We supply robots to builders of handling machines, who bolt them into their own cells to move solar cell strings and small panels between stations. They need a long-reach, light-load, floor-mounted six-axis robot arm; its control cabinet is supplied separately.

1. Payload 10 kg, gripper included. Its centre of mass may lie 150 mm ahead of the tool face and 100 mm off the last axis.
2. Reach 2000 mm from the base axis to the wrist centre, all the way round: half a turn each way.
3. Speed of at least 150°/s on each of the first three axes and 350°/s on each wrist axis.
4. Repeatability within ±0.1 mm.
5. Tool face to ISO 9409-1-40-4-M6.
6. It stands on existing cell frames: four M16 bolts on a 370 mm square centred on the base axis, and two 12 mm dowels 150 mm ahead of that axis and 198 mm to either side.
7. Mass 248 kg, on which the cells' lifting plans are based. It is craned in as one piece from lifting points of its own.
8. Supply 400 V, 4 kW. The cabinet's two cables end in size 16B plugs, one for power and one for signals. One 6 mm air line at 6 bar must reach the elbow.
9. Protection IP54.
10. When power fails, every axis holds its load and keeps its position reading. Base, shoulder and elbow end on mechanical stops that withstand the full torque of their drives.
11. 400 a year. The maker is a general machine-building shop. It has no tools for pressure die casting or injection moulding, and its fitters work with hand tools and one hoist.

The designer's answer:

**What the brief sets**

1. **Links.** The shoulder stands 200 mm ahead of the base axis and 490 mm up. The lower arm is 780 mm long. The wrist centre lies 1010 mm along a forearm line 150 mm above the elbow axis. Stretched out: 200 + 780 + √(150² + 1010²) = 2001 mm.

2. **Worst static loads.** The estimated masses are lower arm 56 kg, elbow 28, forearm and fork 13, tilting wrist 3 and payload 10.
   - Shoulder, arm level: 56 × 0.35 + 28 × 0.83 + 13 × 1.5 + 3 × 1.85 + 10 × 2.08 = 89 kg m, or 870 N m.
   - Elbow: 28 × 0.05 + 13 × 0.72 + 3 × 1.07 + 10 × 1.3 = 27 kg m, or 265 N m.
   - Wrist bend: the payload sits √(275² + 100²) = 293 mm from the axis, which gives 29 N m, or 30 with the wrist's own weight. The roll axis sees the same when the wrist is bent square.
   - Last axis: 10 × 9.81 × 0.1 = 10 N m.

**Layout**

3. **No balancer.** A spring or gas balancer would relieve the shoulder, but 870 N m is already inside the drive's 1225 N m rating. It would also add mass to an arm whose mass is limited.

4. **A one-sided lower arm.** A forked arm would support the elbow on both sides, at the price of a second cheek and a second bearing at each joint. With one side only, the 54 kg beyond the elbow hang beside the joint. Taken at the forearm's middle plane, 134 mm from the joint face, that is 54 × 9.81 × 0.134 = 71 N m; motor 3 and an off-centre payload add to it. The reducers' own main bearings carry this, and the forearm swings freely beside the arm from -80° to +200°.

5. **Base motor on the axis, cables round it.** A hollow base reducer would need a bore of over 60 mm for two 30 mm hoses, an off-centre motor and another gear pair. Instead the reducer is solid, and the hoses roll in opposite directions between column and drum guards. Their bend is half an ellipse with half-axes of 99 and 106 mm, so its tightest radius is 99² / 106 = 92 mm, three hose diameters.

6. **Wrist motors in the fork.** Motors behind the elbow would need nested shafts nearly a metre long. Two 1.3 kg motors in the fork load the elbow by only 2.6 × 9.81 × 0.85 = 22 N m and need only leads.

**Six drives**

7. Each motor has a brake and a multi-turn absolute encoder.

| Axis | Motor and gearing | Static need | Rated / peak | Speed |
|---|---|---|---|---|
| 1 | 2 kW, cycloidal 121:1 | none | 920 / 2400 N m | 180°/s |
| 2 | 3 kW, cycloidal 121:1 | 870 N m | 1225 / 3000 N m | 175°/s |
| 3 | 1.5 kW, cycloidal 126:1 | 265 N m | 410 / 1020 N m | 200°/s |
| 4 | 750 W, spur pair 40:52, strain wave 50:1 | 30 N m | 76 / 210 N m | 400°/s |
| 5 | 200 W, belt 1:1, strain wave 80:1 | 30 N m | 34 / 74 N m | 400°/s |
| 6 | 200 W, belt, mitre pair, strain wave 50:1 | 10 N m | 22 / 56 N m | 600°/s |

   - Axis 1 turns about 150 kg m² at full stretch, without its motor's rotor. Its peak gives at most 2400 / 150 = 16 rad/s², so it needs at least 0.2 s to full speed.
   - The shoulder brake holds 20 × 121 = 2420 N m against 870.

8. **A hollow roll axis.** The spur pair sets motor 4 off by 1.5 × (40 + 52) / 2 = 69 mm. That frees the middle of the strain wave unit for the wrist leads, which run in a fixed acetal tube.

9. **An adjustable mitre pair.** The two mitre gears sit in separate cartridges. A shim of 0.3 to 0.7 mm under each sets backlash and tooth contact.

**Structure**

10. **Iron in the middle, aluminium at both ends.** Turret and lower arm are ductile iron, where stiffness counts. Elbow, forearm, fork and tilt housing are A356, because their weight loads the shoulder at the longest levers. The base, which no drive carries, is A356 too: in iron it would weigh 53 kg instead of 20 and put the whole arm 11% over its mass.
    - The lower arm's waist is a box of about 154 × 88 mm with 8 mm walls. At 3000 N m it sees about 21 MPa, so stiffness governs it.
    - The forearm tube narrows to about 81 mm outside and 70 mm inside. At the elbow's peak torque at most 1020 × 0.6 / 1.3 = 470 N m reaches that section, or 20 MPa.
    - The base's column is 208 mm across at mid height, with 15 mm of wall. At the shoulder's peak torque it bends by 3000 × 0.15 / (72 × 10⁹ × 4.2 × 10⁻⁵) = 0.15 mrad, and the foot is estimated to add 0.3. In iron both would be less than half.
    - A 6 mm steel plate lies under the 21 screw heads in the column. A bare head at 27 kN would press on 106 mm² with 255 MPa and sink into the A356; the plate widens each head's seat to about 300 mm², which brings this to 27 000 / 300 = 90 MPa, against a yield strength of at least 165 for sand-cast A356-T6.

11. **Stops that allow a full circle.** A fixed base stop would cost the width of stop and tab. A dog that slides 50 mm either way lets the turret reach 180° and catches it 2° later. The peak torque puts 2400 / 0.24 = 10 kN on its 24 mm post. In an overrun at full speed the post bends at about 65 kN. A 12 mm wall at the end of the dog's slot would then see about 365 MPa, too much for A356, so the wall is 22 mm thick and sees about 110. Shoulder and elbow meet polyurethane blocks 2° past their ranges.

**Leads, air and sealing**

12. Seventeen lines leave the connector box through a split rubber entry. Those for the arm run in a 38 mm sleeve, with 700 mm of free loop at shoulder and at elbow. In the forearm the wrist leads have 478 mm in which to twist by ±190°. The loom has connectors only at the panel, the battery board and the motors; everything that grips it is split or slit, so it goes in ready tested. The air line ends at a port on the gear cover.

13. Lip seals close the shafts and O-rings the reducer cases. Gaskets close the wrist covers, gear cover and battery hatch, and an O-ring closes the connector plate.

**Making, at 400 a year**

- Links: cored sand castings with 3 mm of stock on machined faces and draft on the walls.
- Lower arm: both joint faces and centring seats are cut in one clamping, which keeps axis 3 parallel to axis 2.
- Wrist covers: one shape serves both sides, so 800 a year justify a gravity die; 4 mm walls.
- Cartridges, shafts, pulleys, tool flange: turned, then milled or drilled.
- Guards, brackets, plates, shims: laser cut, and bent or rolled where needed.
- Gear cover: milled from 6061 plate. Gaskets: die cut.
- Cable entry: compression-moulded EPDM.
- Bought: motors, reducers, gears, belts, bearings, seals, buffers, connectors, clamps and screws; also the three M12 eye bolts and four M16 washers in the bag, which the model's parts list leaves out.

**Assembly**

1. Fit the cable entry, dog and guard posts to the base.
2. Bolt both large reducers into the turret, lower it on to the base and screw reducer 1 up from inside the column, with the steel plate under the heads.
3. Slide in motors 1 and 2, then hoist the lower arm on to reducer 2.
4. Build the elbow on a bench, bolt it to the arm and add motor 3.
5. Fit the forearm tube. Build the wrist on a bench and shim its mitre pair.
6. Draw the loom in from the box, largest plug first, then bolt on the wrist.
7. Fit the wrist motors, slide their plates to tension the belts, and close the covers.
8. Press in the core of the cable entry, shut the clamps, plug in the other motors, fit panel, hatch and guards, fill grease and oil, and zero the axes by their marks.

For service, the drum guards unscrew from outside, and the belts lie under the wrist covers.

**Check against the brief**

1. Payload: met at rest in every pose. The bend axis is the tightest, 30 of 34 N m, so it accelerates on its peak torque, and its heating over a real cycle is to be tested.
2. Reach and full circle: met, 2001 mm and ±180°.
3. Speed: met; the slowest are 175°/s at the shoulder and 400°/s in the wrist.
4. Repeatability: to be tested. The elbow's neck is estimated to bend 2.3 mrad at peak torque and the base to tilt 0.45, so settling time needs measuring too.
5. Tool face: met, with four M6 on a 40 mm circle, a 25 H7 recess and a 6 H7 pin hole.
6. Floor pattern: met, with 18 mm bolt holes on a 370 mm square and reamed 12 mm dowel holes 150 mm ahead and 198 mm to either side. Each M16 bolt gets a 30 mm washer and 130 N m. That gives about 45 kN on 450 mm² of A356, or 100 MPa of its 165.
7. Mass: not shown until the first arm is weighed. The estimate is 234 kg without the harness. That adds about 55 × 0.07 + 4 × 0.3 = 5 kg for 55 m of leads and 4 m of hose, and grease and oil add about 3: 242 kg, 2% under, which is less than the estimate may be out; if the arm is too heavy, turret or lower arm must be lightened. With an iron base it would be 275 kg, 11% over. The folded arm is lifted by eye bolts in three M12 threads in the turret. The three eye bolts come in a bag with each robot, together with the four floor washers, and are taken out after the lift. One carries about 64% of the weight, 242 × 9.81 × 0.64 = 1.5 kN, of the 3.3 that it takes on a straight pull. A sling leaning 45° raises this to 2.1 kN, of about 2.4 allowed there. Seen from above, the 33 kg saved in the base lie about 30 mm from the arm's centre of mass and move it by only 33 × 30 / 234 = 4 mm, so it stays between the eye bolts. But they lie about 300 mm below it, so it rises by 33 × 300 / 234 = 42 mm, to an estimated 160 mm above the turret's disc, and the arm tips more easily. The slings' lengths, and the tilt at which one goes slack, must be worked out before release; then the balance is to be tried at the first lift, just clear of the floor.
8. Supply: connectors and air met. The motors add up to 7.65 kW, so whether 4 kW is enough depends on the cycle and is to be tested. Raising the stretched arm with shoulder and elbow at full speed takes 870 × 3.05 + 265 × 3.49 = 3600 W before losses and acceleration, so the cabinet must limit the power.
9. IP54: to be tested. The drum is only shielded, with a 4 mm gap under the turret and open drain and eye bolt holes in its disc. The entry and leads inside must therefore be proof by themselves, or the gap needs a seal and the holes plugs, which aren't in the model yet.
10. Holding and position: met by brakes and battery-backed encoders. Beyond the shoulder the brakes hold 1008, 208, 104 and 65 N m against 265, 30, 30 and 10; two 2.4 Ah cells, 4.8 Ah together, supply the encoders' 0.3 mA for 16 000 hours. The base stop holds its drive's peak torque, but its post bends in an overrun at full speed and is then renewed. The shoulder block sees 3000 / 0.149 = 20 kN and the elbow's 1020 / 0.114 = 9; the blocks are to be tested, once their crush and the stress in their bridges are worked out. The wrist axes have software limits only.
11. Making: met without pressure dies or injection moulds. The twelve screws at the wrist joint need a short bit on an angle driver, and the top three have only about 90 mm of room.

design.py (build123d, millimetres) builds the pieces and their assembly, and ends with product, the parts list, where each made piece names the folder of its shop programs. Its other words: bodies: what moves as one, the first standing still; joins: how the copies of a body hold; joints: a tree, each at 0 in the pose drawn; stops: copies that meet at the end of a range; couples: gears, screws, belts and cables; cables: drawn only; order: each copy with the way it comes from, and how far; show: about six seconds of the product at work; stands: false if it is held, hung or bolted down; mounted: what a wall, door or bench holds; yearly: how many are made in a year; spec: the ratings, loads, sizes and flows of such a product; drives: what moves each axis; tools: tool points with their payload; tolerances: datums, sizes and fits that matter, by piece. Part 1 of 5:

FILE: design.py
import math
from functools import cache
from typing import NamedTuple

from build123d import *


# ================================================================ axes and links
SHOULDER_X, SHOULDER_Z = -200, 490
ARM_LENGTH = 780
ELBOW_RISE = 150
FORE_LENGTH = 1010
FLANGE_LENGTH = 125
LEAN, RISE = 30, 20
RANGE_2 = (-155, 95)  # from upright
RANGE_3 = (-80, 200)  # from square to the lower arm

ARM = Pos(SHOULDER_X, 0, SHOULDER_Z) * Rot(0, LEAN, 0)
ELBOW = ARM * Pos(0, 0, ARM_LENGTH) * Rot(0, RISE - LEAN, 0)
FORE = ELBOW * Pos(0, 0, ELBOW_RISE)
WRIST = FORE * Pos(-FORE_LENGTH, 0, 0)

X, Y, Z = Vector(1, 0, 0), Vector(0, 1, 0), Vector(0, 0, 1)
DRAFT = 1.5
STOCK = 3  # on cast faces that are machined
LEAD_IN = 0.8
PLAY = 0.04  # off the diameter of a spigot that slides into an H7 seat; the bought ones are h7
CLOSE_PLAY = 0.02  # the same for a spigot that centres a drive: the middle of g6
GEAR_FIT, BEARING_FIT, PIN_FIT, BUSH_FIT, SEAL_FIT = 0.03, 0.012, 0.025, 0.04, 0.25  # interference of a pressed gear, bearing ring, dowel, bush and lip seal
SQUEEZE = 0.15  # of a flat gasket's thickness
PITCH = {3: 0.5, 4: 0.7, 5: 0.8, 6: 1, 8: 1.25, 10: 1.5, 12: 1.75}
CLEAR = {3: 3.4, 4: 4.5, 5: 5.5, 6: 6.6, 8: 9, 10: 11}
HEAD = {3: 5.5, 4: 7, 5: 8.5, 6: 10, 8: 13, 10: 16}  # ISO 4762
SINK = {4: 7.5, 5: 9.5, 6: 11, 8: 14, 10: 17.5}
KEYWAY = {10: (3, 1.4), 14: (5, 2.3), 19: (6, 2.8), 22: (8, 3.3), 45: (8, 3.3)}  # DIN 6885: width, depth in the hub


class Holes(NamedTuple):
    """Like holes that start at the points `at` and run against `up`: drill (through), blind, sink (flat floor), ream or tap (blind, or through)."""
    at: list
    up: Vector
    d: float
    depth: float
    kind: str = "drill"

    @property
    def drill(self):
        return round(self.d - PITCH[self.d] + 0.04, 1) if "tap" in self.kind else self.d - 0.2 * ("ream" in self.kind)

    @property
    def drilled(self):
        return self.depth + {"tap": 2.5 * PITCH.get(self.d, 0), "ream": 1.5}.get(self.kind, 0)


class Seat(NamedTuple):
    """A stepped bore under the plane `on`: (diameter, depth) from the widest; the diameters in `fits` are H7 and have a lead-in."""
    on: Plane
    steps: list
    fits: tuple = ()


class Clamp(NamedTuple):
    """Two-piece conduit clamp: a saddle and a strap, drawn together by two screws; y runs along the hose, `rise` above the foot."""
    hose: float
    rise: float
    pitch: float

    @property
    def screws(self):
        return [(-self.pitch / 2, 0), (self.pitch / 2, 0)]


def across(y, x=0, z=0):
    """A plane with its normal along +y."""
    return Plane((x, y, z), X, Y)


def along(x, y=0, z=0):
    """A plane with its normal along +x."""
    return Plane((x, y, z), Y, X)


def back(on):
    return Plane(on.origin, on.x_dir, -on.z_dir)


def polar(r, angle):
    return r * math.cos(math.radians(angle)), r * math.sin(math.radians(angle))


def spread(count, start=0):
    return [start + 360 * k / count for k in range(count)]


def points(on, spots):
    return [on.from_local_coords(spot) for spot in spots]


def ring(on, diameter, angles):
    return points(on, [polar(diameter / 2, a) for a in angles])


def corners(x, y):
    return [(x, y), (-x, y), (-x, -y), (x, -y)]


class Cycloid(NamedTuple):
    """Two-stage cycloidal reducer; z runs from its output face to the motor."""
    out: float
    body: float
    flange: float
    circle: float
    bolt: int
    front: float
    seat: float
    rear: float
    rows: tuple
    crank: float
    sun: float
    hub: float
    seal: tuple


class Motor(NamedTuple):
    """AC servo motor; z runs from its flange face to the encoder."""
    size: float
    pilot: float
    spigot: float
    circle: float
    bolt: int
    flange: float
    shaft: int
    reach: float
    rotor: float
    ends: tuple
    cap: float
    sockets: tuple


BIG = Cycloid(160, 190, 226, 208, 10, 32, 54, 79, ((132, (-25.5, -8.5, 8.5, 25.5)), (94, (-23, 0, 23))), 46, 22, 40, (40, 55, 8))
SMALL = Cycloid(112, 136, 166, 151, 8, 28, 46, 66, ((92, (-19, 0, 19)), (60, (-15, 15))), 32, 18, 35, (35, 47, 7))
CASE_BOLTS = spread(16, 11.25)
CLUSTERS, CRANKS = spread(3, 30), spread(3, 90)
CASE_FRONT, PILOT_DEPTH, MOTOR_FACE, MOTOR_WALL = 6.5, 5, 149, 25
LINK_DOWEL, DOWEL_LAND = (6, 14), 1.5  # a diamond pin clocks each link on its reducer and the wrist on the forearm
MOTOR_130 = Motor(130, 110, 6, 145, 8, 14, 22, 55, 76, (150, 220, 270), 104, ((28, 176), (20, 250)))
MOTOR_LONG = MOTOR_130._replace(ends=(220, 305, 335), sockets=((28, 250), (20, 320)))
MOTOR_100 = Motor(100, 95, 3, 115, 8, 10, 19, 55, 58, (150, 220, 250), 80, ((28, 180), (20, 235)))
MOTOR_80 = Motor(80, 70, 3, 90, 6, 8, 19, 35, 44, (135, 195, 232), 66, ((12, 150), (8, 180)))
MOTOR_60 = Motor(60, 50, 3, 70, 4, 6, 14, 25, 32, (58, 86, 104), 58, ((12, -12), (8, 12)))
RATIO_BIG, RATIO_3, RATIO_4, RATIO_5, RATIO_6 = 121, 126, 50, 80, 50

MARK_D = 3  # zero marks
STOP_PAD, STOP_SEAT, OVERRUN = (42, 26, 28), 6, 2  # buffer blocks of axes 2 and 3; they are met this many degrees past the range
JOINT_Y = -134  # both joint faces of the lower arm
DRIVE_1 = Plane.XY.offset(196)
DRIVE_2 = across(JOINT_Y, SHOULDER_X, SHOULDER_Z)
DRIVE_3 = across(JOINT_Y)
ARM_FOOT, ARM_HEAD = across(JOINT_Y), across(JOINT_Y, 0, ARM_LENGTH)

# Hollow strain wave unit of axis 4; z runs from its output face to the rear
ROOT_X = -243
DRIVE_4 = along(ROOT_X, 0, ELBOW_RISE)
HOLLOW_RING, HOLLOW_WIDTH, HOLLOW_PILOT = 142, 22, 90
HOLLOW_BODY, HOLLOW_SEAT, HOLLOW_CIRCLE = 110, 48, 88
HOLLOW_SHAFT, HOLLOW_BORE, HOLLOW_END = 45, 34, 106
HOLLOW_BOLTS = spread(12, 15)
ROOT_CIRCLE, ROOT_BOLTS = 124, [a + b for a in spread(4, 45) for b in (-14, 14)]

# Strain wave units of axes 5 and 6
DRIVE_5, DRIVE_6 = across(29), along(-102)
WAVE_OUT, WAVE_BODY, WAVE_FLANGE, WAVE_CIRCLE, WAVE_PILOT = 48, 66, 84, 76, 58
WAVE_SEAT, WAVE_REAR, WAVE_HUB = 21, 29, (17, 27)
WAVE_BOLTS = spread(8, 22.5)
TILT_CIRCLE, TILT_BOLTS = 34, spread(8, 22.5)
TOOL_BOLTS = [a + b for a in (90, 180, 270) for b in (-15, 15)]


def clusters(on, unit):
    return [p for diameter, angles in unit.rows for p in ring(on, diameter, [a + b for a in CLUSTERS for b in angles])]


def case_seat(drive, unit):
    return Seat(back(drive.offset(unit.seat)), [(unit.body, unit.rear - unit.seat + 2)], (unit.body,))


def case_taps(drive, unit):
    return Holes(ring(drive.offset(unit.seat), unit.circle, CASE_BOLTS), -drive.z_dir, unit.bolt, 2 * unit.bolt + 1, "tap")


def motor_seat(drive, unit, motor):
    steps = [(motor.pilot, motor.spigot + 1), (unit.seal[1], MOTOR_WALL - 5), (unit.hub + 6, MOTOR_WALL + 2)]
    return Seat(drive.offset(MOTOR_FACE), steps, (motor.pilot, unit.seal[1]))


def motor_taps(face, motor):
    return Holes(ring(face, motor.circle, spread(4, 45)), face.z_dir, motor.bolt, 2 * motor.bolt + 1, "tap")


def output_seat(drive, unit):
    return Seat(drive.offset(PILOT_DEPTH), [(unit.out, PILOT_DEPTH)], (unit.out,))


def dowel_hole(on, circle, angle):
    return Holes(ring(on, circle, [angle]), on.z_dir, LINK_DOWEL[0], LINK_DOWEL[1] / 2, "ream")


def output_dowel(drive, unit):
    return dowel_hole(drive, unit.rows[0][0], CRANKS[0])


def zero_mark(at, up, length):
    """A half-round notch in an edge; it is in line with its mate when the joint stands at zero."""
    return Holes([Vector(at)], up, MARK_D, length, "sink")


def bridge_seats(on, centre, half, inner):
    """The two faces of a stop bridge, each under the middle of its buffer; `on` lies at the buffers' middle, and their faces lie `half` either side of `centre`."""
    (length, height, t), (run, rise) = STOP_PAD, polar(1, DRAFT)
    flat = lambda r, angle: on.x_dir * polar(r, angle)[0] + on.y_dir * polar(r, angle)[1]
    return [Plane(on.origin + flat(inner + length / 2, a) - flat(t, a + 90 * s), flat(1, a), flat(run, a + 90 * s) + on.z_dir * rise)
            for s in (-1, 1) for a in [centre + s * half]]


def buffer_taps(seats):
    return [Holes([on.origin], on.z_dir, 6, 12, "tap") for on in seats]


# ================================================================ base
FOOT, FOOT_TOP, FOOT_PAD, FOOT_LIFT, BASE_PARTING = 440, 22, 98, 4, 13
MID_PAD, MID_PAD_R, PAD_BLEND = 32, 150, 10  # four more pads bear close to the column, and run into the corner pads, whose risers feed them
COLUMN_FOOT, COLUMN_TOP, COLUMN_WALL, COLUMN_ROOF = 112, 96, 12, 170
COLUMN_TAPER = 5  # the wall thickens inward toward the roof, whose riser feeds it
DRUM_R, DRUM_TOP = 200, 247
BOX_HALF, BOX_BOTTOM, BOX_TOP, BOX_WALL, BOX_RIM, BOX_SLOPE = 122, 10, 165, 9, 22, 14
BOX_WINDOW, BOX_DOOR = (192, 106), (110, 88)
SLOPE = Plane((347, 0, 88), Y, (math.cos(math.radians(BOX_SLOPE)), 0, math.sin(math.radians(BOX_SLOPE))))
PIER_X, PIER_HALF, PIER_TOP, PIER_ROOF = 272, 100, 222, 30
DOG = Plane((240, 0, PIER_TOP), Y, Z)
# The dog's post holds the drive's peak; in an overrun at full speed it bends at about 65 kN, takes up the blow and is then renewed
DOG_FOOT, DOG_POST, DOG_ROOT, DOG_TOP, DOG_TRAVEL, DOG_PLAY, KEEPER = (72, 36, 14), 24, (27, 6), 54, 50, 0.4, (190, 58, 12)
DOG_CORNER, DOG_BUFFER_D, BUFFER_SKIRT, BUFFER_TOP, BUFFER_SEAT = 8, 44, 22, 8, 4
DOG_END = 24  # the wall past each end of the dog's slot, before draft; it has to outlast the post in an overrun
WALL_R = DRUM_R + 9.5
BASE_MARK = zero_mark((WALL_R + 0.5, 0, DRUM_TOP), Z, 8)
FLOOR_HOLES = Holes(points(Plane.XY.offset(FOOT_TOP), corners(185, 185)), Z, 18, FOOT_TOP)
FLOOR_SINKS = Holes(points(Plane.XY.offset(FOOT_TOP), corners(185, 185)), Z, 36, 2, "sink")
FLOOR_DOWELS = Holes(points(Plane.XY, [(-150, 198), (-150, -198)]), -Z, 12, 12, "ream")
BASE_TOOLING = Holes(points(Plane.XY.offset(FOOT_TOP), corners(104, 208)), Z, 8.5, FOOT_TOP - FOOT_LIFT)
BASE_SEAT, BASE_DOWEL = output_seat(DRIVE_1, BIG), output_dowel(DRIVE_1, BIG)
BASE_BOLTS = Holes(clusters(DRIVE_1, BIG), Z, CLEAR[10], DRIVE_1.origin.Z - COLUMN_ROOF)
SPREADER = (149, 6)  # a round steel plate under the heads of the base screws, which would sink into the A356
SPREADER_SEAT = back(Plane.XY.offset(COLUMN_ROOF + STOCK))
BASE_HEADS = Holes(clusters(Plane.XY.offset(COLUMN_ROOF + STOCK - SPREADER[1]), BIG), -Z, CLEAR[10], SPREADER[1])
COLUMN_CROWN, DRAIN_Z, DRAIN_ANGLE = DRIVE_1.origin.Z + PILOT_DEPTH + STOCK, 183, 210  # grease leaves reducer 1 by the side of the column
DRAIN_R = round(COLUMN_TOP + (COLUMN_FOOT - COLUMN_TOP) * (COLUMN_CROWN - DRAIN_Z) / (COLUMN_CROWN - FOOT_TOP - 8), 1)
BASE_DRAIN = Holes([Vector(*polar(DRAIN_R, DRAIN_ANGLE), DRAIN_Z)], Vector(polar(1, DRAIN_ANGLE)), 10, 13, "tap")
BASE_PASSAGE = BASE_DRAIN._replace(d=BASE_DRAIN.drill, depth=94, kind="drill")
BASE_WELL = Holes([DRIVE_1.origin], Z, 12, 19, "sink")
KEEPER_SCREWS = [p for u in (16, 48, 80) for p in corners(u, 23.5)]
KEEPER_TAPS = Holes(points(DOG, KEEPER_SCREWS), Z, 6, 15, "tap")
PLATE, PLATE_RING, PLATE_GROOVE = (236, 152, 12), (190, 3), (4, 2.4)  # O-ring: bore and cord; groove: width and depth
PLATE_SCREWS = [(u, v) for u in (-108, -36, 36, 108) for v in (-66, 66)]
PLATE_TAPS = Holes(points(SLOPE, PLATE_SCREWS), SLOPE.z_dir, 5, 10, "tap")
SOCKETS, SOCKET_CUT, SOCKET_SCREWS = [(-38, 0), (38, 0)], (36, 86), corners(16, 51.5)  # size 16B bulkhead housing
PANEL_GASKET = 1  # under the sockets and the air union
PANEL_GAP = (1 - SQUEEZE) * PANEL_GASKET
AIR_AT, AIR_D, UNION_FLATS, EARTH_AT = (-78, -34), 14, 24, [(78, v) for v in (-33, -11, 11, 33)]  # one earth wire to a screw
LUG_T, LUG_OFFSET, LUG_HEIGHT, LOCK_WASHER = 0.8, 9.3, 14, 0.6  # upright ring terminals of the earth wires
HATCH, HATCH_SIZE, HATCH_WINDOW, HATCH_GASKET = across(128, 268, 86), (112, 116, 12), (84, 90, 11), 1  # carries the encoders' battery
HATCH_SCREWS, HATCH_GAP = corners(48, 50), (1 - SQUEEZE) * HATCH_GASKET
HATCH_TAPS = Holes(points(HATCH, HATCH_SCREWS), Y, 5, 9.5, "tap")
BOARD_AT, BOARD, BOARD_SCREWS, STANDOFF = (20, 0), (32, 76, 1.6), corners(11.5, 33.5), 8
PIN_PITCH, INLET_X, INLET_Y, OUTLET_Y, FEEDS = 2.5, 7, 22, -24, 6  # the board's XH headers, seen from the hatch; the outlet has a feed for each encoder
BATTERY_AT, BATTERY_SCREWS = (-20, 0), [(0, -33), (0, 33)]
# The rubber block that shuts the box parts on the circle on which the leads lie; with its core out, every plug passes
ENTRY, ENTRY_DEPTH, ENTRY_CIRCLE, ENTRY_GRIP = Plane((208, 0, 66), Z, -X), 20, 64, 0.5
LEADS = {  # diameter, angle in the entry block, and place in its hose as radius and angle
    "earth base": (4, 24, 0, 0),
    "earth 1": (4, 42, 9, 276), "encoder 2": (5, 61, 9, 314), "power 1": (10, 85, 6.5, 20), "encoder 1": (5, 109, 8.5, 97), "power 2": (12, 135, 5.5, 200),
    "power 5": (7, 163, 8.5, 175), "encoder 4": (4, 183, 10, 215), "power 6": (7, 204, 1, 235), "air": (6, 226, 9, 251), "power 4": (7, 248, 8.5, 301),
    "power 3": (8, 272, 8, 91), "encoder 3": (5, 294, 9.5, 346), "encoder 6": (4, 313, 10, 19), "earth 3": (4, 331, 5.5, 32), "encoder 5": (4, 349, 10, 135),
    "earth 2": (4, 7, 10, 48),
}
# In the drum the leads share two wire-reinforced hoses, which roll opposite ways between clamps on the floor and clamps under the turret.
# The hose on +y feeds motors 1 and 2, the other the arm. Under every clamp and tie the leads are taped up to the hose's bore.
HOSE_D, SLEEVE_D, HOSE_GRIP = 30, 38, 2  # clamps and ties close this far under the diameter
HOSE_CLAMP, SLEEVE_CLAMP, CLAMP_WIDTH, STRAP_T, HOSE_END = Clamp(HOSE_D, 19, 44), Clamp(SLEEVE_D, 23, 52), 22, 2, 12  # a hose ends 12 past its clamp
LOOP_R, FLOOR_CLAMP_ANGLE, TURRET_CLAMP_ANGLE = 158, 33, 36


def loop_clamps(angle, z, up):
    return [Plane((*polar(LOOP_R, s * angle), z), polar(s * up.Z, s * angle), up) for s in (1, -1)]


FLOOR_CLAMPS = loop_clamps(FLOOR_CLAMP_ANGLE, FOOT_TOP, Z)
FLOOR_CLAMP_TAPS = Holes([p for on in FLOOR_CLAMPS for p in points(on, HOSE_CLAMP.screws)], Z, 5, 11, "tap")
BASE_EARTH_SEAT = Holes([Vector(148, 0, FOOT_TOP)], Z, 25, 2, "sink")  # bare metal for the base's earth wire
BASE_EARTH = Holes([BASE_EARTH_SEAT.at[0] - Z * BASE_EARTH_SEAT.depth], Z, 5, 8, "tap")
RATING_PLATE = (108, 74, 1)
RATING = Plane((270, -BOX_HALF + (116 - BASE_PARTING) * math.tan(math.radians(DRAFT)), 116), X, (0, -math.cos(math.radians(DRAFT)), math.sin(math.radians(DRAFT))))

# Drum guards: each is a rolled arc between two flat ends
GUARD_T, GUARD_BOTTOM, GUARD_R, GUARD_ARC, GUARD_FLATS, GUARD_GAP = 1.5, 24, 194, 135, (14, 34), 0.5
GUARD_CENTRE = (GUARD_R - DRUM_R, -GUARD_FLATS[0])
GUARD_MIDDLE, GUARD_ROWS = (GUARD_BOTTOM + DRUM_TOP) / 2, (-75, 0, 75)
POST_T, POST_WIDTH, POST_FOOT, POST_PITCH, POST_BOLT, POST_HEIGHT = 4, 30, 32, 16, 23, 210


def post_place(side):
    """x points out of the drum, from the guard's inner face."""
    if not side:
        return Pos(GUARD_T - DRUM_R, 0, FOOT_TOP) * Rot(0, 0, 180)
    return Pos(GUARD_CENTRE[0], side * GUARD_FLATS[0], FOOT_TOP) * Rot(0, 0, side * (180 - GUARD_ARC)) * Pos(GUARD_R - GUARD_T, -side * GUARD_FLATS[1] / 2)


POSTS = [post_place(side) for side in (0, -1, 1)]
POST_TAPS = Holes([(place * Pos(-POST_BOLT, s * POST_PITCH / 2, 0)).position for place in POSTS for s in (-1, 1)], Z, 5, 10, "tap")

# ================================================================ turret
TURRET_R, TURRET_DISC, RING_R = 200, (251, 272), 122
CHEEK_Y, CHEEK_INNER, NECK_Y, TURRET_WALL = -84, -73, 55, 12
BAY_X, BAY_FLOOR, BAY_PAD = -73, 341, 130  # the bay of motor 1
LIP_R, LIP_Z = 128, 244  # round the flange of reducer 1
CUP = [(0, 235), (LIP_R, 235), (LIP_R, 258), (116, 258), (116, 282), (84, 335), (84, 350), (0, 350)]
LIP_SEAT = Seat(back(Plane.XY.offset(LIP_Z)), [(BIG.flange + 4, DRIVE_1.origin.Z + BIG.seat - LIP_Z)])
RING_ARC, RING_RUNS, NECK_BLEND = (36, 230), (108, 84), 80  # the outline leaves the shoulder ring along two tangents
NECK_FRONT = [(-188, 300), (-184, 262)]
CHEEK_REAR = [(78, 262), (78, 347)]
NECK_ROOM = [(-173, 278), (-179, 313), (-218, 366), (-162, 372), (-116, 398), (-85, 450), (-85, 348), (-120, 286), (-120, 278)]
MOTOR_2_STEP = [(-360, 388), (-160, 388), (-98, 444), (-92, 480), (-20, 480), (-20, 640), (-360, 640)]  # far side
BROW = [(-100, 352), (-57, 352), (12, 304), (12, 294), (-60, 342), (-100, 342)]
TAB = [(-180, 252), (-214, 252), (-218, LIP_Z), (-256, LIP_Z), (-256, 271), (-180, 271)]
TAB_PLAN = [(-170, 34), (-194, 34), (-222, 20), (-270, 20)]
REAR_LUG = [(190, 252), (WALL_R, 252), (WALL_R, 264), (190, 264)]
TURRET_MARK = zero_mark((WALL_R + 0.5, 0, REAR_LUG[0][1]), -Z, 13)
# The robot is lifted by three DIN 580 eye bolts, with axis 2 at 85 and axis 3 at -80; the slings pass the lower arm on its inner side
EYE_SEATS = Holes(points(Plane.XY.offset(TURRET_DISC[1]), [(76, -118), (105, 140), (-105, 140)]), Z, 32, 4.5, "sink")
EYE_TAPS = Holes(EYE_SEATS.at, Z, 12, TURRET_DISC[1] - TURRET_DISC[0], "tap through")
HARNESS_PAD, HARNESS_TOP, HARNESS_Y = (120, 198), 278, (-80, 62)
HOLE_AT = (161, 16)
HARNESS_HOLE = Seat(Plane((*HOLE_AT, HARNESS_TOP), X, Z), [(60, HARNESS_TOP - TURRET_DISC[0] + 1)])
GROMMET_WALL, EARTH_PAD = 3, (28, 92)
TURRET_EARTH = Holes([Vector(HARNESS_PAD[0] + EARTH_PAD[0] / 2, 76, HARNESS_TOP)], Z, 5, 8, "tap")
TURRET_CLAMPS = loop_clamps(TURRET_CLAMP_ANGLE, 255, -Z)  # on milled seats under the disc, screwed from above
HOSE_SINKS = Holes([Vector(p.X, p.Y, TURRET_DISC[1]) for on in TURRET_CLAMPS for p in points(on, HOSE_CLAMP.screws)], Z, SINK[5], 4, "sink")
HOSE_HOLES = Holes(HOSE_SINKS.at, Z, CLEAR[5], 18)
TURRET_SADDLE = Plane((HOLE_AT[0] - 3, -52, HARNESS_TOP), polar(1, -15), Z)
BRACKET_T, BRACKET_X, BRACKET_Y, BRACKET_HEIGHT = 2.5, (117, 198), (-74, 60), 44
BRACKET_SCREWS = [(132, 50), (190, 50)]
HARNESS_TAPS = Holes(points(TURRET_SADDLE, SLEEVE_CLAMP.screws) + points(Plane.XY.offset(HARNESS_TOP), BRACKET_SCREWS), Z, 5, 12, "tap")
STOP_2, STOP_2_R, BAR_HALF = back(across(-100, SHOULDER_X, SHOULDER_Z)), 128, 29
BRIDGE_2 = (-90 - sum(RANGE_2) / 2, 180 - (RANGE_2[1] - RANGE_2[0]) / 2 - BAR_HALF - OVERRUN, STOP_2_R)
BUFFER_2_SEATS = bridge_seats(STOP_2, *BRIDGE_2)
POINTER_T, POINTER_SCREWS, POINTER_TIP = 4, [(6, -12), (6, 12)], (-43, -4)
SHOULDER_POINTER = Plane((SHOULDER_X + POINTER_TIP[1], -45, SHOULDER_Z + RING_R - 2), Y, Z)
SHOULDER_POINTER_TAPS = Holes(points(SHOULDER_POINTER, POINTER_SCREWS), Z, 4, 9.5, "tap")
PAD, PAD_PITCH = (60, 22), 36  # pads for the user's fittings
CHEEK_PAD = (8, -92, 340)
CHEEK_TAPS = Holes([Vector(CHEEK_PAD) + X * s * PAD_PITCH / 2 for s in (-1, 1)], -Y, 6, 9, "tap")
RING_WAY = Plane.XZ.from_local_coords(polar(1, 150))
RING_TAPS = Holes([Vector(SHOULDER_X, y, SHOULDER_Z) + RING_WAY * (RING_R + 1.5) for y in (-8 - PAD_PITCH, -8)], RING_WAY, 6, 10, "tap")
TURRET_TOOLING = Holes(points(Plane.XY.offset(TURRET_DISC[1]), corners(70, 165)), Z, 8.5, TURRET_DISC[1] - TURRET_DISC[0])  # also drain the disc
TURRET_PLUGS = [Holes([Vector(0, 75, BAY_FLOOR)], Z, 8, 11, "tap"), Holes(ring(DRIVE_2.offset(MOTOR_FACE), 154, [270]), Y, 8, 11, "tap")]
TURRET_INLETS = [Holes(plug.at, plug.up, 6, depth) for plug, depth in zip(TURRET_PLUGS, (42, MOTOR_WALL))]

# ================================================================ lower arm
ARM_FOOT_R, ARM_HEAD_R, ARM_WAIST, ARM_WALL, ARM_PARTING, ARM_EDGE = 106, 82, (78, 330), 8, -162, 8
ARM_OUTER = [(-130, -173), (0, -186), (135, -234), (300, -238), (610, -236), (740, -194), (890, -178)]  # (z, y)
ARM_INNER = [(-130, -117), (150, -117), (290, -150), (510, -150), (650, -117), (890, -117)]
ARM_ROOM = (112, 626)
ARM_GATE = Plane((0, ARM_PARTING, 1 - ARM_FOOT_R), X, -Z)  # the flat where the gate was
FOOT_RECESS, FOOT_FLOOR = ((86, 0), (42, 85)), -158  # (radius, z) of its two ends
HEAD_RECESS, HEAD_FLOOR = ((71, ARM_LENGTH), (36, 633)), -148
HEAD_BOSS, HEAD_BOSS_Y = 60, -168
ARM_WINDOW = 56  # core windows in the inner face, behind the pads
ARM_PADS, ARM_PAD_Y = (186, 541), -241
CLAMP_PLATE, CLAMP_PITCH, CLAMP_STEP, CLAMP_EDGE = (60, 58, 3), 40, 37, 11
COLLAR_D, COLLAR_LENGTH, COLLAR_RISE, COLLAR_PITCH, COLLAR_TURN, COLLAR_SLANT, TIE_Z = 48, 56, 32, 18, 20, 25, (35, 43)
COLLAR_AXIS = Plane((0, 0, COLLAR_RISE), X, (0, *polar(1, -COLLAR_SLANT)))  # each collar aims its loop out of the recess, away from the arm
CLAMP_Y = -239
CLAMPS = [Plane((0, CLAMP_Y, 141), -X, -Y), Plane((0, CLAMP_Y, 584), X, -Y)]  # y runs toward the recess
THROAT_D, THROAT_LENGTH = 48, 70  # cored under each clamp pad, where the sleeve enters the arm; an M28 plug passes
THROATS = [Plane((-2, -210, on.origin.Z - s * 33), z_dir=(-1, 1, 5 * s)) for on, s in zip(CLAMPS, (1, -1))]
CLAMP_TAPS = Holes([p for on in CLAMPS for p in points(on, [(-CLAMP_PITCH / 2, 0), (CLAMP_PITCH / 2, 0)])], -Y, 6, 22, "tap through")
ARM_PAD_TAPS = Holes([Vector(s * PAD_PITCH / 2, ARM_PAD_Y, z) for z in ARM_PADS for s in (-1, 1)], -Y, 6, 16, "tap through")
BAR_Y = -89  # the bar that meets the buffers of axis 2
ARM_MARK = zero_mark((0, BAR_Y, STOP_2_R), Y, 10)
STOP_3, STOP_3_R, LUG_HALF = across(-74, 0, ARM_LENGTH), 93, 8
BRIDGE_3 = (90, 180 - (RANGE_3[1] - RANGE_3[0]) / 2 - LUG_HALF - OVERRUN, STOP_3_R)
BUFFER_3_SEATS = bridge_seats(STOP_3, *BRIDGE_3)
ARM_GAUGE = Holes([STOP_3.origin - Z * 132], -Z, 6, 40, "ream through")  # a pin through it finds the elbow's hole at zero
ARM_EARTH_SEAT = Holes([Vector(0, FOOT_FLOOR, 98)], -Y, 25, 1.5, "sink")  # under the lower collar
ARM_EARTH = Holes([ARM_EARTH_SEAT.at[0] + Y * ARM_EARTH_SEAT.depth], -Y, 5, 8, "tap")
ARM_DOWELS = [output_dowel(ARM_FOOT, BIG), output_dowel(ARM_HEAD, SMALL)]
ARM_SKIRT, ARM_RIMS = ARM_INNER[0][1] - JOINT_Y, (ARM_FOOT_R + 10, ARM_HEAD_R + 6)
RELIEF = (ARM_RIMS[0] - 8, ARM_RIMS[0] - 2, 200)  # radii; outside the shoulder's rim the face is cast without stock, so that the buffers and their bridge pass
CENTRE_BUSH = (26, 16, 14)  # outside, bore, length: it centres each reducer by the carrier's own bore, from a bored seat in the arm
ARM_SEATS = [Seat(on.offset(ARM_SKIRT), [(unit.body + 4, ARM_SKIRT - PILOT_DEPTH), (unit.out + 1, ARM_SKIRT), (CENTRE_BUSH[0], ARM_SKIRT + CENTRE_BUSH[2] / 2)],
                  (CENTRE_BUSH[0],)) for on, unit in ((ARM_FOOT, BIG), (ARM_HEAD, SMALL))]
ARM_ENDS = [(BIG, across(FOOT_FLOOR), 10), (SMALL, across(HEAD_BOSS_Y, 0, ARM_LENGTH), 9)]  # reducer, outer face, depth of the screw heads
ARM_BOLTS = [Holes(clusters(on, unit), -Y, CLEAR[unit.bolt], JOINT_Y - on.origin.Y) for unit, on, _ in ARM_ENDS]
ARM_SINKS = [Holes(clusters(on, unit), -Y, SINK[unit.bolt], depth, "sink") for unit, on, depth in ARM_ENDS]
# Three screws in each boss hold the arm while it is machined; their heads lie under the joint face
ARM_TOOLING = [Holes(ring(on, unit.rows[1][0], CRANKS[:1]) + ring(on, unit.rows[0][0], CRANKS[1:]), Y, CLEAR[6], JOINT_Y - outer.origin.Y)
               for on, (unit, outer, _) in zip((ARM_FOOT, ARM_HEAD), ARM_ENDS)]
ARM_TOOLING_SINKS = [holes._replace(d=14, depth=5, kind="blind") for holes in ARM_TOOLING]
ARM_GREASE = [Holes([on.origin], -Y, 8, JOINT_Y - on.origin.Y, "tap through") for _, on, _ in ARM_ENDS]  # inside the output O-rings

# ================================================================ elbow
ELBOW_R, BARREL_R, LOBE_R, BARREL_X = 88, 73, 56, (-219, -145)
ELBOW_NECK, ELBOW_NECK_Y = [(-76, -40), (-112, 2), (-152, 39), (-214, 72), (-214, 120), (-150, 120), (-150, 95), (-126, 88), (0, 88), (0, -40)], (-54, 60)
CHEST, CHEST_Y = [(-214, 76), (-200, 70), (-142, 70), (-108, 64), (-108, 84), (-142, 86), (-142, 125), (-214, 125)], -66  # runs out in a rib to the stop lug
ELBOW_POCKET = [(-86, 12), (-112, 38), (-112, 70), (-50, 70), (-70, 46)]  # far side
MOTOR_3_STEP = [(-54, 104), (-80, 62), (-102, 18), (-134, -14), (-134, -100), (100, -100), (100, 104)]  # far side
ELBOW_WEB = 20
ELBOW_TOOLING = Holes([Vector(x, ELBOW_NECK_Y[0] + ELBOW_WEB, z) for x, z in ((-101, 59), (-76, 62))], Y, 6.6, 56)
ELBOW_GAUGE = Holes([Vector(0, STOP_3.origin.Y, 1.5 - ELBOW_R)], -Z, 6, 7, "ream through")
MODULE, GEAR_TEETH, PINION_TEETH, GEAR_WIDTH, BACKLASH = 1.5, 52, 40, 14, 0.1
GEAR_CENTRES = MODULE * (GEAR_TEETH + PINION_TEETH) / 2
GEAR_Z = 78  # on the hollow shaft
CHAMBER_R, CHAMBER_X = (50, 40), -181
COVER_T, COVER_CUT, COVER_GASKET = 15, 58, 0.5
COVER = along(BARREL_X[1], 0, ELBOW_RISE)
CHAMBER_RIM = COVER.offset(-(1 - SQUEEZE) * COVER_GASKET)
MOTOR_4 = along(BARREL_X[1] + COVER_T, GEAR_CENTRES, ELBOW_RISE)
COVER_SCREWS = [polar(62, a) for a in (80, 130, 180, 230)] + [(GEAR_CENTRES + u, v) for u, v in ((0, 48), (48, 0), (0, -48))]
COVER_DOWELS = [polar(62, 205), (GEAR_CENTRES - 30, 53)]
COVER_TAPS = Holes(points(CHAMBER_RIM, COVER_SCREWS), X, 5, 12, "tap")
COVER_PINS = Holes(points(CHAMBER_RIM, COVER_DOWELS), X, 5, 8, "ream")
HOLLOW_SEAT_BORE = Seat(back(along(BARREL_X[0], 0, ELBOW_RISE)), [(HOLLOW_BODY, ROOT_X + HOLLOW_SEAT - BARREL_X[0])], (HOLLOW_BODY,))
HOLLOW_SINKS = Holes(ring(along(CHAMBER_X, 0, ELBOW_RISE), HOLLOW_CIRCLE, HOLLOW_BOLTS), X, SINK[5], 2, "sink")
HOLLOW_HOLES = Holes(ring(DRIVE_4.offset(HOLLOW_SEAT), HOLLOW_CIRCLE, HOLLOW_BOLTS), -X, CLEAR[5], CHAMBER_X - ROOT_X - HOLLOW_SEAT)
BOSS_D, ELBOW_BOSSES, ELBOW_BOSS_Z = 22, (-203, -163), 233
ELBOW_BOSS_TAPS = Holes([Vector(x, 0, ELBOW_BOSS_Z) for x in ELBOW_BOSSES], Z, 8, 12, "tap")
POINTER = Plane((-200, -75, ELBOW_RISE - POINTER_TIP[1]), X, -Y)
POINTER_OUTLINE = [(13, -21), (13, 21), (-1, 21), (-1, 3), (-30, 0), POINTER_TIP, (-30, -8), (-1, -11), (-1, -21)]
POINTER_TAPS = Holes(points(POINTER, POINTER_SCREWS), -Y, 4, 9.5, "tap")
ELBOW_PLUG = Holes(ring(DRIVE_3.offset(MOTOR_FACE), 116, [90]), Y, 8, 11, "tap")
ELBOW_INLET = Holes(ELBOW_PLUG.at, Y, 6, MOTOR_WALL + 2)
ELBOW_DRAIN = Holes([Vector(-170, CHEST_Y + 0.3, 110)], -Y, 8, 11, "tap")  # lets the oil out of the gear room
ELBOW_DRAIN_WAY = Holes(ELBOW_DRAIN.at, -Y, ELBOW_DRAIN.drill, 42)
SEAL_4, TUBE_D, TUBE_BORE, TUBE_FLANGE, TUBE_CIRCLE = (HOLLOW_SHAFT, 55, 7), 32, 25, (54, 4), 44  # guard tube
SHELF, SHELF_T, SHELF_SCREWS = (96, 27, 58), 4, [(-25, -47), (-3, -47)]  # length, height, width; its screws on the gear cover
SHELF_PLACE = Pos(MOTOR_4.origin.X, -23, 121) * Rot(0, 180, 0)
ELBOW_SADDLE = Plane((-78, -25, SHELF_PLACE.position.Z), polar(1, -35), Z)  # turned, so that the sleeve passes 10 clear of the arm's side at the end of the range

# ================================================================ forearm tube
TUBE_END = -750
TUBE_OUTER = [(ROOT_X, 73), (-276, 73), (-350, 52), (-480, 47), (-708, 40), (-738, 55), (TUBE_END, 55)]  # (x, radius)
TUBE_INNER = [(ROOT_X, 42), (-360, 42), (-480, 41), (-700, 34.5), (-725, 33), (TUBE_END, 33)]
ROOT_FLANGE, POCKET_FLOOR, POCKET_WIDTH, POCKET_END = 24, 53, 58, -370
NECK_CIRCLE, NECK_BOLTS, NECK_FLANGE, NECK_PILOT = 100, [a + b for a in spread(4) for b in (-18, 0, 18)], 15, 72
NECK_POCKET = (41.5, 53, -682)  # floor, width and open end of the four pockets in the flare; a bit holder of 12 passes along each
BUSH_X, BUSH_LENGTH, BUSH_LEADS, RUBBER_FIT = TUBE_END + 6, 15, (6, 17), 2  # shuts the wrist off from the tube
BUSH_EARTH, EARTH_D = (-16, 12), LEADS["earth 3"][0]  # where the wrist's earth wire passes
TUBE_BOSSES, TUBE_BOSS_Z = (-620, -446), (53, 57)
ROOT_SEAT = Seat(along(ROOT_X), [(HOLLOW_PILOT, 5)], (HOLLOW_PILOT,))
ROOT_HOLES = Holes(ring(along(ROOT_X), ROOT_CIRCLE, ROOT_BOLTS), X, CLEAR[6], ROOT_FLANGE)
NECK_SEAT = Seat(back(along(TUBE_END)), [(NECK_PILOT, 5)], (NECK_PILOT,))
NECK_HOLES = Holes(ring(along(TUBE_END), NECK_CIRCLE, NECK_BOLTS), -X, CLEAR[5], NECK_FLANGE)
NECK_DOWEL = dowel_hole(back(along(TUBE_END)), NECK_CIRCLE, 45)._replace(depth=LINK_DOWEL[1] / 2 + 1)
TUBE_MARK = zero_mark((ROOT_X, -TUBE_OUTER[0][1] - 0.5, 0), X, 12)
TUBE_TAPS = Holes([Vector(x, 0, z) for x, z in zip(TUBE_BOSSES, TUBE_BOSS_Z)], Z, 6, 8, "tap")

# ================================================================ wrist
FORK_END = FORE_LENGTH + TUBE_END
FORK_R, FORK_HALF, FORK_TAIL, FORK_NECK = 55, 58, ((218, 55), (250, 48)), TUBE_OUTER[-1][1]
SLOT_HALF, SLOT_END, HUB_R, HUB_Y = 47, [(102, 57), (80, 22)], 44, 35.5
BAY, BAY_WINDOW, BAY_HALF = [(87, 20), (105, 49), (212, 49), (232, 42)], [(88, 20), (96, 34), (231, 34)], 43
FORK_BORE, FORK_FLARE, FORK_SPIGOT = 52, 40, 4
WRIST_SCREWS = [(-49, 0)] + [(x, s * z) for x, z in ((4, 49), (130, 49), (239, 42)) for s in (-1, 1)]
LID_DEPTH, LID_WALL, LID_EDGE, LID_SLOPE, LID_SEAT, LID_SINK, LID_LUG, LID_GASKET = 35, 4, 9, (205, 7), 28, 12, 6, 1
LID_GAP = (1 - SQUEEZE) * LID_GASKET
BELT_PITCH, PULLEY_TEETH, BELT_WIDTH, BELT_BACK, BELT_Z = 5, 28, 9, 1.8, 9.5  # HTD 5M
PULLEY_D, GROOVE, GROOVE_FLARE, TIP_R = PULLEY_TEETH * BELT_PITCH / math.pi - 1.14, (3.2, 2.2), 6, 0.5
BELTS = {1: 535, -1: 400}  # pitch length on the +y side (axis 5) and the -y side (axis 6)
MOTOR_X = {side: (length - PULLEY_TEETH * BELT_PITCH) / 2 for side, length in BELTS.items()}
MOUNT_T, MOUNT_HALF, MOUNT_SCREWS, MOUNT_SLOT = 4, 33, corners(17, 41), 4
SIDES = {side: Plane((0, side * FORK_HALF, 0), X, Y * side) for side in (1, -1)}
MOUNTS = {side: Plane((MOTOR_X[side], side * FORK_HALF, 0), X, Y * side) for side in (1, -1)}
FORK_SEATS = {1: Seat(SIDES[1], [(WAVE_FLANGE + 0.6, WAVE_REAR - WAVE_SEAT), (WAVE_BODY, FORK_HALF - HUB_Y + 2)], (WAVE_BODY,)),
              -1: Seat(SIDES[-1], [(WAVE_BODY, FORK_HALF - SLOT_HALF + 2)], (WAVE_BODY,))}
FORK_RING_TAPS = {1: Holes(ring(DRIVE_5.offset(WAVE_SEAT), WAVE_CIRCLE, WAVE_BOLTS), Y, 4, 9, "tap"),
                  -1: Holes(ring(SIDES[-1], WAVE_CIRCLE, WAVE_BOLTS), -Y, 4, 6.5, "tap")}
LID_TAPS = {side: Holes(points(on, WRIST_SCREWS), on.z_dir, 4, 7.5, "tap") for side, on in SIDES.items()}
MOUNT_TAPS = {side: Holes(points(on, MOUNT_SCREWS), on.z_dir, 4, 9, "tap") for side, on in MOUNTS.items()}
FORK_DOWEL = dowel_hole(along(FORK_END), NECK_CIRCLE, -45)
FORK_EARTH = Holes(points(SIDES[-1], [(190, 42)]), -Y, 5, 8, "tap")  # under the cover
FORK_MARK = zero_mark((-FORK_R - 0.6, FORK_HALF, 0), Y, FORK_HALF - SLOT_HALF + 1)
NECK_TAPS = Holes(ring(along(FORK_END), NECK_CIRCLE, NECK_BOLTS), X, 5, 11.5, "tap")

# Tilt housing and what it carries
TILT_R, TILT_Y, NOSE_R, NOSE_X = 33, (-38, 33.5), 45.5, -68
CAST_NOSE_R = SLOT_HALF - 3  # smaller than the turned cap, so that the cast nose clears the cast cheeks
SHIM = 0.5  # under each cartridge; chosen from 0.3 to 0.7 to set the mitre pair's backlash and pattern
NOSE = [(0, 31), (-44, 31), (-56, CAST_NOSE_R), (NOSE_X, CAST_NOSE_R)]  # (x, radius)
CROSS_PILOT, CROSS_FLANGE, CROSS_CIRCLE, CROSS_BOLTS, NOSE_PILOT, TILT_WALL = 44, (62, 6), 53, spread(6, 30), 36, 7
CROSS = Plane((0, TILT_Y[0], 0), X, -Y)
TILT_SEATS = [Seat(across(TILT_Y[1]), [(WAVE_OUT, TILT_Y[1] - DRIVE_5.origin.Y)], (WAVE_OUT,)),
              Seat(CROSS.offset(-SHIM), [(CROSS_PILOT, DRIVE_5.origin.Y - TILT_WALL - TILT_Y[0] - SHIM)], (CROSS_PILOT,)),
              Seat(back(along(NOSE_X + SHIM)), [(NOSE_PILOT, -NOSE_X - 10)], (NOSE_PILOT,))]
TILT_HOLES = Holes(ring(DRIVE_5, TILT_CIRCLE, TILT_BOLTS), Y, CLEAR[5], TILT_WALL)
CROSS_TAPS = Holes(ring(TILT_SEATS[1].on, CROSS_CIRCLE, CROSS_BOLTS), -Y, 4, 11, "tap")
NOSE_TAPS = Holes(ring(along(NOSE_X + SHIM), WAVE_CIRCLE, WAVE_BOLTS), -X, 4, 8, "tap")
TILT_MARK = zero_mark((NOSE_X + SHIM, CAST_NOSE_R + 0.5, 0), -X, 13)
# Grease inlet and outlet of the mitre room in the barrel, and of reducer 6 in the two bosses on the nose
NOSE_BOSS, NOSE_WAY = (-61, NOSE_R + 3.5, 10), (46, 4)
BARREL_PLUGS = [Holes([Z * s * TILT_R], Z * s, 5, TILT_R - CROSS_PILOT / 2, "tap through") for s in (1, -1)]
NOSE_PLUGS = [Holes([Vector(NOSE_BOSS[0], 0, s * NOSE_BOSS[1])], Z * s, 5, 7, "tap") for s in (1, -1)]
NOSE_INLETS = [plug._replace(d=plug.drill, depth=NOSE_BOSS[1] - NOSE_WAY[0] / 2, kind="sink") for plug in NOSE_PLUGS]
NOSE_WAYS = Holes(ring(along(NOSE_X + SHIM), NOSE_WAY[0], (90, 270)), -X, NOSE_WAY[1], NOSE_BOSS[0] - NOSE_X + 2, "sink")
B6800, B6805 = (10, 19, 5), (25, 37, 7)
CAP_T, CAP_BOSS, SHAFT_D, COLLAR, SHOULDER_BORE, KEY = 5, 24.6, 10, (12.6, 3), 16, (3, 6, 4.5)
SHAFT_SEAL, SEAL_COLLAR, SUPPORT_SEAL = (14, 22, 4), 7, (30, 40, 4)
SNAP_RING, RING_GROOVE, RING_PLAY = (16.1, 1), (19.6, 1.1), 0.05  # lugless ring SB 19: bore and width; its groove: diameter and width
WAVE_WASHER, WAVE_ROOM = (14.3, 18.6, 0.2), 1  # behind the sliding ring of each pair of bearings; 1.8 high when free
MITRE_MODULE, MITRE_TEETH, MITRE_FACE, MITRE_BACK, MITRE_FRONT = 1.5, 20, 6, 32, 12
PULLEY_Z, PULLEY_FLANGE, BOSS_TOP = (BELT_Z - 0.5, 26), (50, 1.2), 17.5  # above the fork's side face
SUPPORT_Y, CARRIER_Y = 54.5, 48.5  # inner faces of the support bearing and of its carrier
TOOL_D, TOOL_CIRCLE, TOOL_RECESS, TOOL_PILOT, TOOL_SEAL = 50, 40, (25, 6.5), (16, 3), (50, 62, 7)  # ISO 9409-1-40-4-M6
TOOL_Z = -FLANGE_LENGTH - DRIVE_6.origin.X
NOSE_CAP_Z = -10


# ================================================================ features; each works on the part that is being built
def turned(outline, on=Plane.XY, mode=Mode.ADD):
    """Revolves (radius, z) points about the normal of `on`."""
    with BuildSketch(Plane(on.origin, on.x_dir, -on.y_dir)) as section:
        with BuildLine():
            Polyline(*outline, close=True)
        make_face()
    revolve(section.sketch, Axis(on.origin, on.z_dir), mode=mode)


def disc(diameter, z0, z1, on=Plane.XY, at=((0, 0),), mode=Mode.ADD):
    with Locations(on.offset(min(z0, z1))), Locations(*at):
        Cylinder(diameter / 2, abs(z1 - z0), align=(Align.CENTER, Align.CENTER, Align.MIN), mode=mode)


def block(xs, ys, zs, on=Plane.XY, mode=Mode.ADD):
    with Locations(on), Locations((min(xs), min(ys), min(zs))):
        Box(*(abs(b - a) for a, b in (xs, ys, zs)), align=Align.MIN, mode=mode)


def outline(corner_points, radius=0):
    """A polygon on the XY plane, its corners rounded by one radius or by one each."""
    area = sum(a[0] * b[1] - a[1] * b[0] for a, b in zip(corner_points, [*corner_points[1:], corner_points[0]]))
    with BuildSketch() as sketch:
        with BuildLine():
            Polyline(*corner_points[::1 if area > 0 else -1], close=True)
        make_face()
        for corner, r in zip(corner_points, radius if isinstance(radius, (list, tuple)) else [radius] * len(corner_points)):
            if r:
                fillet(sketch.vertices().sort_by_distance((*corner, 0))[0], r)
    return upward(sketch.sketch)


def upward(sketch):
    face = sketch.face()
    return face if face.normal_at().Z > 0 else -face


def egg(a, b):
    """The outline round two circles (x, y, radius)."""
    heading, lean = math.degrees(math.atan2(b[1] - a[1], b[0] - a[0])), math.degrees(math.acos((a[2] - b[2]) / math.dist(a[:2], b[:2])))
    rim = lambda c, angle: Vector(c[:2]) + Vector(polar(c[2], heading + angle))
    with BuildSketch() as sketch:
        with BuildLine():
            ThreePointArc(rim(a, lean), rim(a, 180), rim(a, -lean))
            Line(rim(a, -lean), rim(b, -lean))
            ThreePointArc(rim(b, -lean), rim(b, 0), rim(b, lean))
            Line(rim(b, lean), rim(a, lean))
        make_face()
    return upward(sketch.sketch)


def oblong(length, width):
    return egg(((width - length) / 2, 0, width / 2), ((length - width) / 2, 0, width / 2))


def sector(centre, half, inner, outer, inset=0):
    """A block round the origin; its end faces lie `inset` behind the rays at `half` either side of `centre`."""
    corner = lambda r, s: Vector(polar(r, centre + s * half)) - Vector(polar(inset, centre + s * (half + 90)))
    with BuildSketch() as sketch:
        with BuildLine():
            Polyline(corner(inner, -1), corner(outer, -1), corner(outer, 1), corner(inner, 1))
            ThreePointArc(corner(inner, 1), polar(corner(inner, 1).length, centre), corner(inner, -1))
        make_face()
        fillet(sketch.vertices(), 3)
    return upward(sketch.sketch)


def stop_bridge(on, centre, half, inner, root):
    """Carries both buffers of a joint; `on` lies at their middle, `root` above the bridge's foot."""
    length, height, t = STOP_PAD
    extrude(on.offset(-root) * sector(centre, half, inner - 2, inner + length + 4, t - root * math.tan(math.radians(DRAFT))), root + height / 2, taper=DRAFT)


def rounded(x, y, width, height, radius=0):
    return outline([(x + u, y + v) for u, v in corners(width / 2, height / 2)], radius)


def round_face(x, y, radius):
    return Face(Wire.make_circle(radius, Plane((x, y, 0))))


def drafted(face, on, below, above, edge=0, draft=DRAFT, mode=Mode.ADD):
    """Extrudes an outline both ways from the parting plane `on`, with draft, and rounds its two rims."""
    with BuildPart() as slab:
        if below:
            extrude(face, -below, taper=draft)
            mirror(slab.part, about=Plane.XY, mode=Mode.REPLACE)
        if above:
            extrude(face, above, taper=draft)
        if edge:
            levels = slab.edges().group_by(Axis.Z)
            fillet([e for amount, rim in ((below, levels[0]), (above, levels[-1])) if amount for e in rim], edge)
    add(on.location * slab.part, mode=mode)


def sideways(face, y0, y1, edge=0, parting=0, draft=DRAFT, mode=Mode.ADD):
    """The same for an (x, z) outline that is drawn from the sand along y."""
    drafted(face, Plane((0, parting, 0), X, -Y), parting - y1, parting - y0, edge, draft, mode)

def stud(at, up, diameter, height, slope=6, mode=Mode.ADD):
    """A cast boss, from its top face at `at` down."""
    turned([(0, 0), (diameter / 2, 0), (diameter / 2 + height * math.tan(math.radians(slope)), -height), (0, -height)], Plane(at, z_dir=up), mode)


def blend(part, radius, where=lambda p: True):
    """Fillets the corners in which the last feature meets what was there."""
    fillet([e for e in part.edges(Select.NEW) if where(e @ 0.5)], radius)


def drill(*patterns):
    """Threads are plain, at the major diameter; blind holes end in the drill's point."""
    for h in patterns:
        r, core = h.d / 2, h.drill / 2
        if h.kind in ("tap", "ream"):
            end = [(r, -h.depth), (core, -h.depth), (core, -h.drilled), (0, -h.drilled - 0.6 * core)]
        elif h.kind == "blind":
            end = [(r, -h.depth), (0, -h.depth - 0.6 * r)]
        else:
            end = [(r, -h.depth - 2 * (h.kind != "sink")), (0, -h.depth - 2 * (h.kind != "sink"))]
        with BuildPart() as tool:
            turned([(0, STOCK), (r, STOCK), *end])
        with Locations(*[Plane(p, z_dir=h.up) for p in h.at]):
            add(tool.part, mode=Mode.SUBTRACT)


def bore(*seats):
    for seat in seats:
        section, top = [(0, STOCK + 4), (seat.steps[0][0] / 2 + LEAD_IN * (seat.steps[0][0] in seat.fits), STOCK + 4)], 0
        for d, depth in seat.steps:
            section += [(d / 2 + LEAD_IN, -top), (d / 2, -top - LEAD_IN)] if d in seat.fits else [(d / 2, -top)]
            section.append((d / 2, -depth))
            top = depth
        turned([*section, (0, -top)], seat.on, Mode.SUBTRACT)


def skim(on, diameter, height=10):
    """A round machined face."""
    disc(diameter, 0, height, on, mode=Mode.SUBTRACT)


def level(on, xs=(-300, 300), ys=(-300, 300), height=10):
    """A flat machined face."""
    block(xs, ys, (0, height), on, Mode.SUBTRACT)


def facing(holes):
    return [Plane(p, z_dir=holes.up) for p in holes.at]


def grease_room(drive, unit, top):
    """The cored chamber behind a cycloidal reducer, with a print through each end."""
    r, hole, roof = unit.body / 2 - STOCK, unit.hub / 2, MOTOR_FACE - MOTOR_WALL
    turned([(0, unit.seat - 36), (r - 4, unit.seat - 35), (r, unit.seat - 12), (r, unit.rear + 6), (top, roof), (hole, roof), (hole, MOTOR_FACE),
            (hole - 2, MOTOR_FACE + 26), (0, MOTOR_FACE + 28)], drive)


# ================================================================ base
def floor_pads():
    """The corner pads and the middle pads between them, as one frame under the foot."""
    on, below = Plane.XY.offset(FOOT_LIFT + 1), -FOOT_LIFT - 1 - STOCK
    with BuildPart() as pads:
        for x, y in corners(*[(FOOT - FOOT_PAD) / 2 - 2] * 2):
            drafted(rounded(x, y, FOOT_PAD, FOOT_PAD, 20), on, below, 0)
        for a in spread(4):
            drafted(Rot(0, 0, a) * rounded(MID_PAD_R, 0, MID_PAD, 2 * MID_PAD_R), on, below, 0)
            blend(pads, PAD_BLEND, lambda p: -STOCK + 1 < p.Z < FOOT_LIFT)
    return pads.part


@cache
def base_blank():
    parting = Plane.XY.offset(BASE_PARTING)
    with BuildPart() as blank:
        drafted(rounded(255, 0, 250, 2 * BOX_HALF), parting, BOX_BOTTOM - BASE_PARTING, DRUM_TOP - BASE_PARTING)
        turned([(DRUM_R + 12, BOX_TOP), (FOOT, BOX_TOP), (FOOT, DRUM_TOP), (WALL_R, DRUM_TOP)], mode=Mode.SUBTRACT)
        level(SLOPE.offset(STOCK), height=100)
        drafted(rounded(HATCH.origin.X, HATCH.origin.Y - 15, HATCH_SIZE[0] + 10, 42, 3), parting, BOX_BOTTOM + 1 - BASE_PARTING, 135)
        drafted(rounded(PIER_X - 50, 0, 100, 2 * PIER_HALF, 8), Plane.XY.offset(BOX_TOP - 5), 0, PIER_TOP - BOX_TOP + 2)
        drafted(rounded(DOG.origin.X, 0, KEEPER[1] + 2, KEEPER[0] + 6, 6), Plane.XY.offset(PIER_TOP - 4), 0, STOCK + 4, draft=5)
        turned([(0, 0), (DRUM_R - 5, 0), (DRUM_R + 1.5, DRUM_TOP + 5), (0, DRUM_TOP + 5)], mode=Mode.SUBTRACT)
        fillet([e for e in blank.edges().filter_by_position(Axis.Z, BOX_TOP - 1, BOX_TOP + 1) if (e @ 0.5).X < PIER_X + 1 and abs((e @ 0.5).Y) < BOX_HALF - 8], 8)
        drafted(rounded(DOG.origin.X, 0, KEEPER[1], DOG_FOOT[0] + 2 * (DOG_TRAVEL + DOG_END), 6), Plane.XY.offset(BOX_TOP - 5), 0, PIER_TOP + STOCK - BOX_TOP + 5)
        drafted(rounded(0, 0, FOOT, FOOT, 22), parting, FOOT_LIFT - BASE_PARTING, FOOT_TOP - BASE_PARTING, 2)
        add(floor_pads())
        blend(blank, 3)
        turned([(0, BASE_PARTING), (COLUMN_FOOT + 10, BASE_PARTING), (COLUMN_FOOT + 9, FOOT_TOP), (COLUMN_FOOT, FOOT_TOP + 8), (COLUMN_TOP, COLUMN_CROWN),
                (0, COLUMN_CROWN)])
    return blank.part


@cache
def base_cores():
    foot, top = COLUMN_FOOT - COLUMN_WALL, COLUMN_TOP + 3 - COLUMN_WALL - COLUMN_TAPER
    with BuildPart() as column:
        turned([(0, -30), (foot + 2, -30), (foot + 4, BASE_PARTING), (top, COLUMN_ROOF - 6), (top - 6, COLUMN_ROOF), (0, COLUMN_ROOF)])
    with BuildPart() as box:
        drafted(rounded(280, 0, 240, 2 * (BOX_HALF - BOX_WALL)), Plane.XY.offset(FOOT_TOP), 0, BOX_TOP - BOX_WALL - FOOT_TOP)
        level(SLOPE.offset(-BOX_RIM), height=200)
        drafted(rounded(PIER_X - 61, 0, 100, 2 * PIER_HALF - 22, 6), Plane.XY.offset(BOX_TOP - 20), 0, PIER_TOP - PIER_ROOF - BOX_TOP + 20)
        turned([(0, 0), (DRUM_R + 5, 0), (DRUM_R + 11, DRUM_TOP), (0, DRUM_TOP)], mode=Mode.SUBTRACT)
        drafted(rounded(195, 0, 60, BOX_DOOR[0], 4), Plane.XY.offset(FOOT_TOP), 0, BOX_DOOR[1])
        with BuildPart(mode=Mode.PRIVATE) as end_print:
            drafted(rounded(360, 0, 100, BOX_WINDOW[0] + 16), Plane.XY.offset(BASE_PARTING), -12, 135)
            level(back(SLOPE.offset(STOCK - 1)), height=100)
        add(end_print.part)
        extrude(SLOPE.offset(-BOX_RIM - 2) * rounded(0, 0, *BOX_WINDOW, 8), BOX_RIM + STOCK + 2, dir=SLOPE.z_dir)
    return [column.part, box.part]


def make_base():
    with BuildPart() as base:
        add(base_blank())
        add(base_cores(), mode=Mode.SUBTRACT)
        level(back(Plane.XY))
        skim(DRIVE_1.offset(PILOT_DEPTH), 2 * COLUMN_TOP + 10)
        bore(BASE_SEAT)
        level(SLOPE, (-140, 140), (-100, 100))
        level(DOG, (-PIER_HALF - 10, PIER_HALF + 10), (-KEEPER[1], KEEPER[1] / 2 + 1))
        extrude(DOG * dog_slot(), DOG_FOOT[2] + DOG_PLAY, dir=-Z, mode=Mode.SUBTRACT)
        skim(SPREADER_SEAT, SPREADER[0] + 2)
        drill(FLOOR_SINKS, FLOOR_HOLES, FLOOR_DOWELS, BASE_TOOLING, BASE_BOLTS, KEEPER_TAPS, PLATE_TAPS, POST_TAPS)
        level(HATCH, (-64, 70), (-70, HATCH_SIZE[1] / 2 + 2))
        extrude(HATCH * rounded(0, 0, *HATCH_WINDOW), 20, dir=-Y, mode=Mode.SUBTRACT)
        drill(HATCH_TAPS, FLOOR_CLAMP_TAPS, BASE_EARTH_SEAT, BASE_EARTH, BASE_WELL, BASE_DRAIN, BASE_PASSAGE, BASE_DOWEL, BASE_MARK)
    return base.part


def dog_slot():
    return rounded(0, 0, DOG_FOOT[0] + 2 * DOG_TRAVEL + DOG_PLAY, DOG_FOOT[1] + DOG_PLAY, DOG_CORNER + DOG_PLAY / 2)
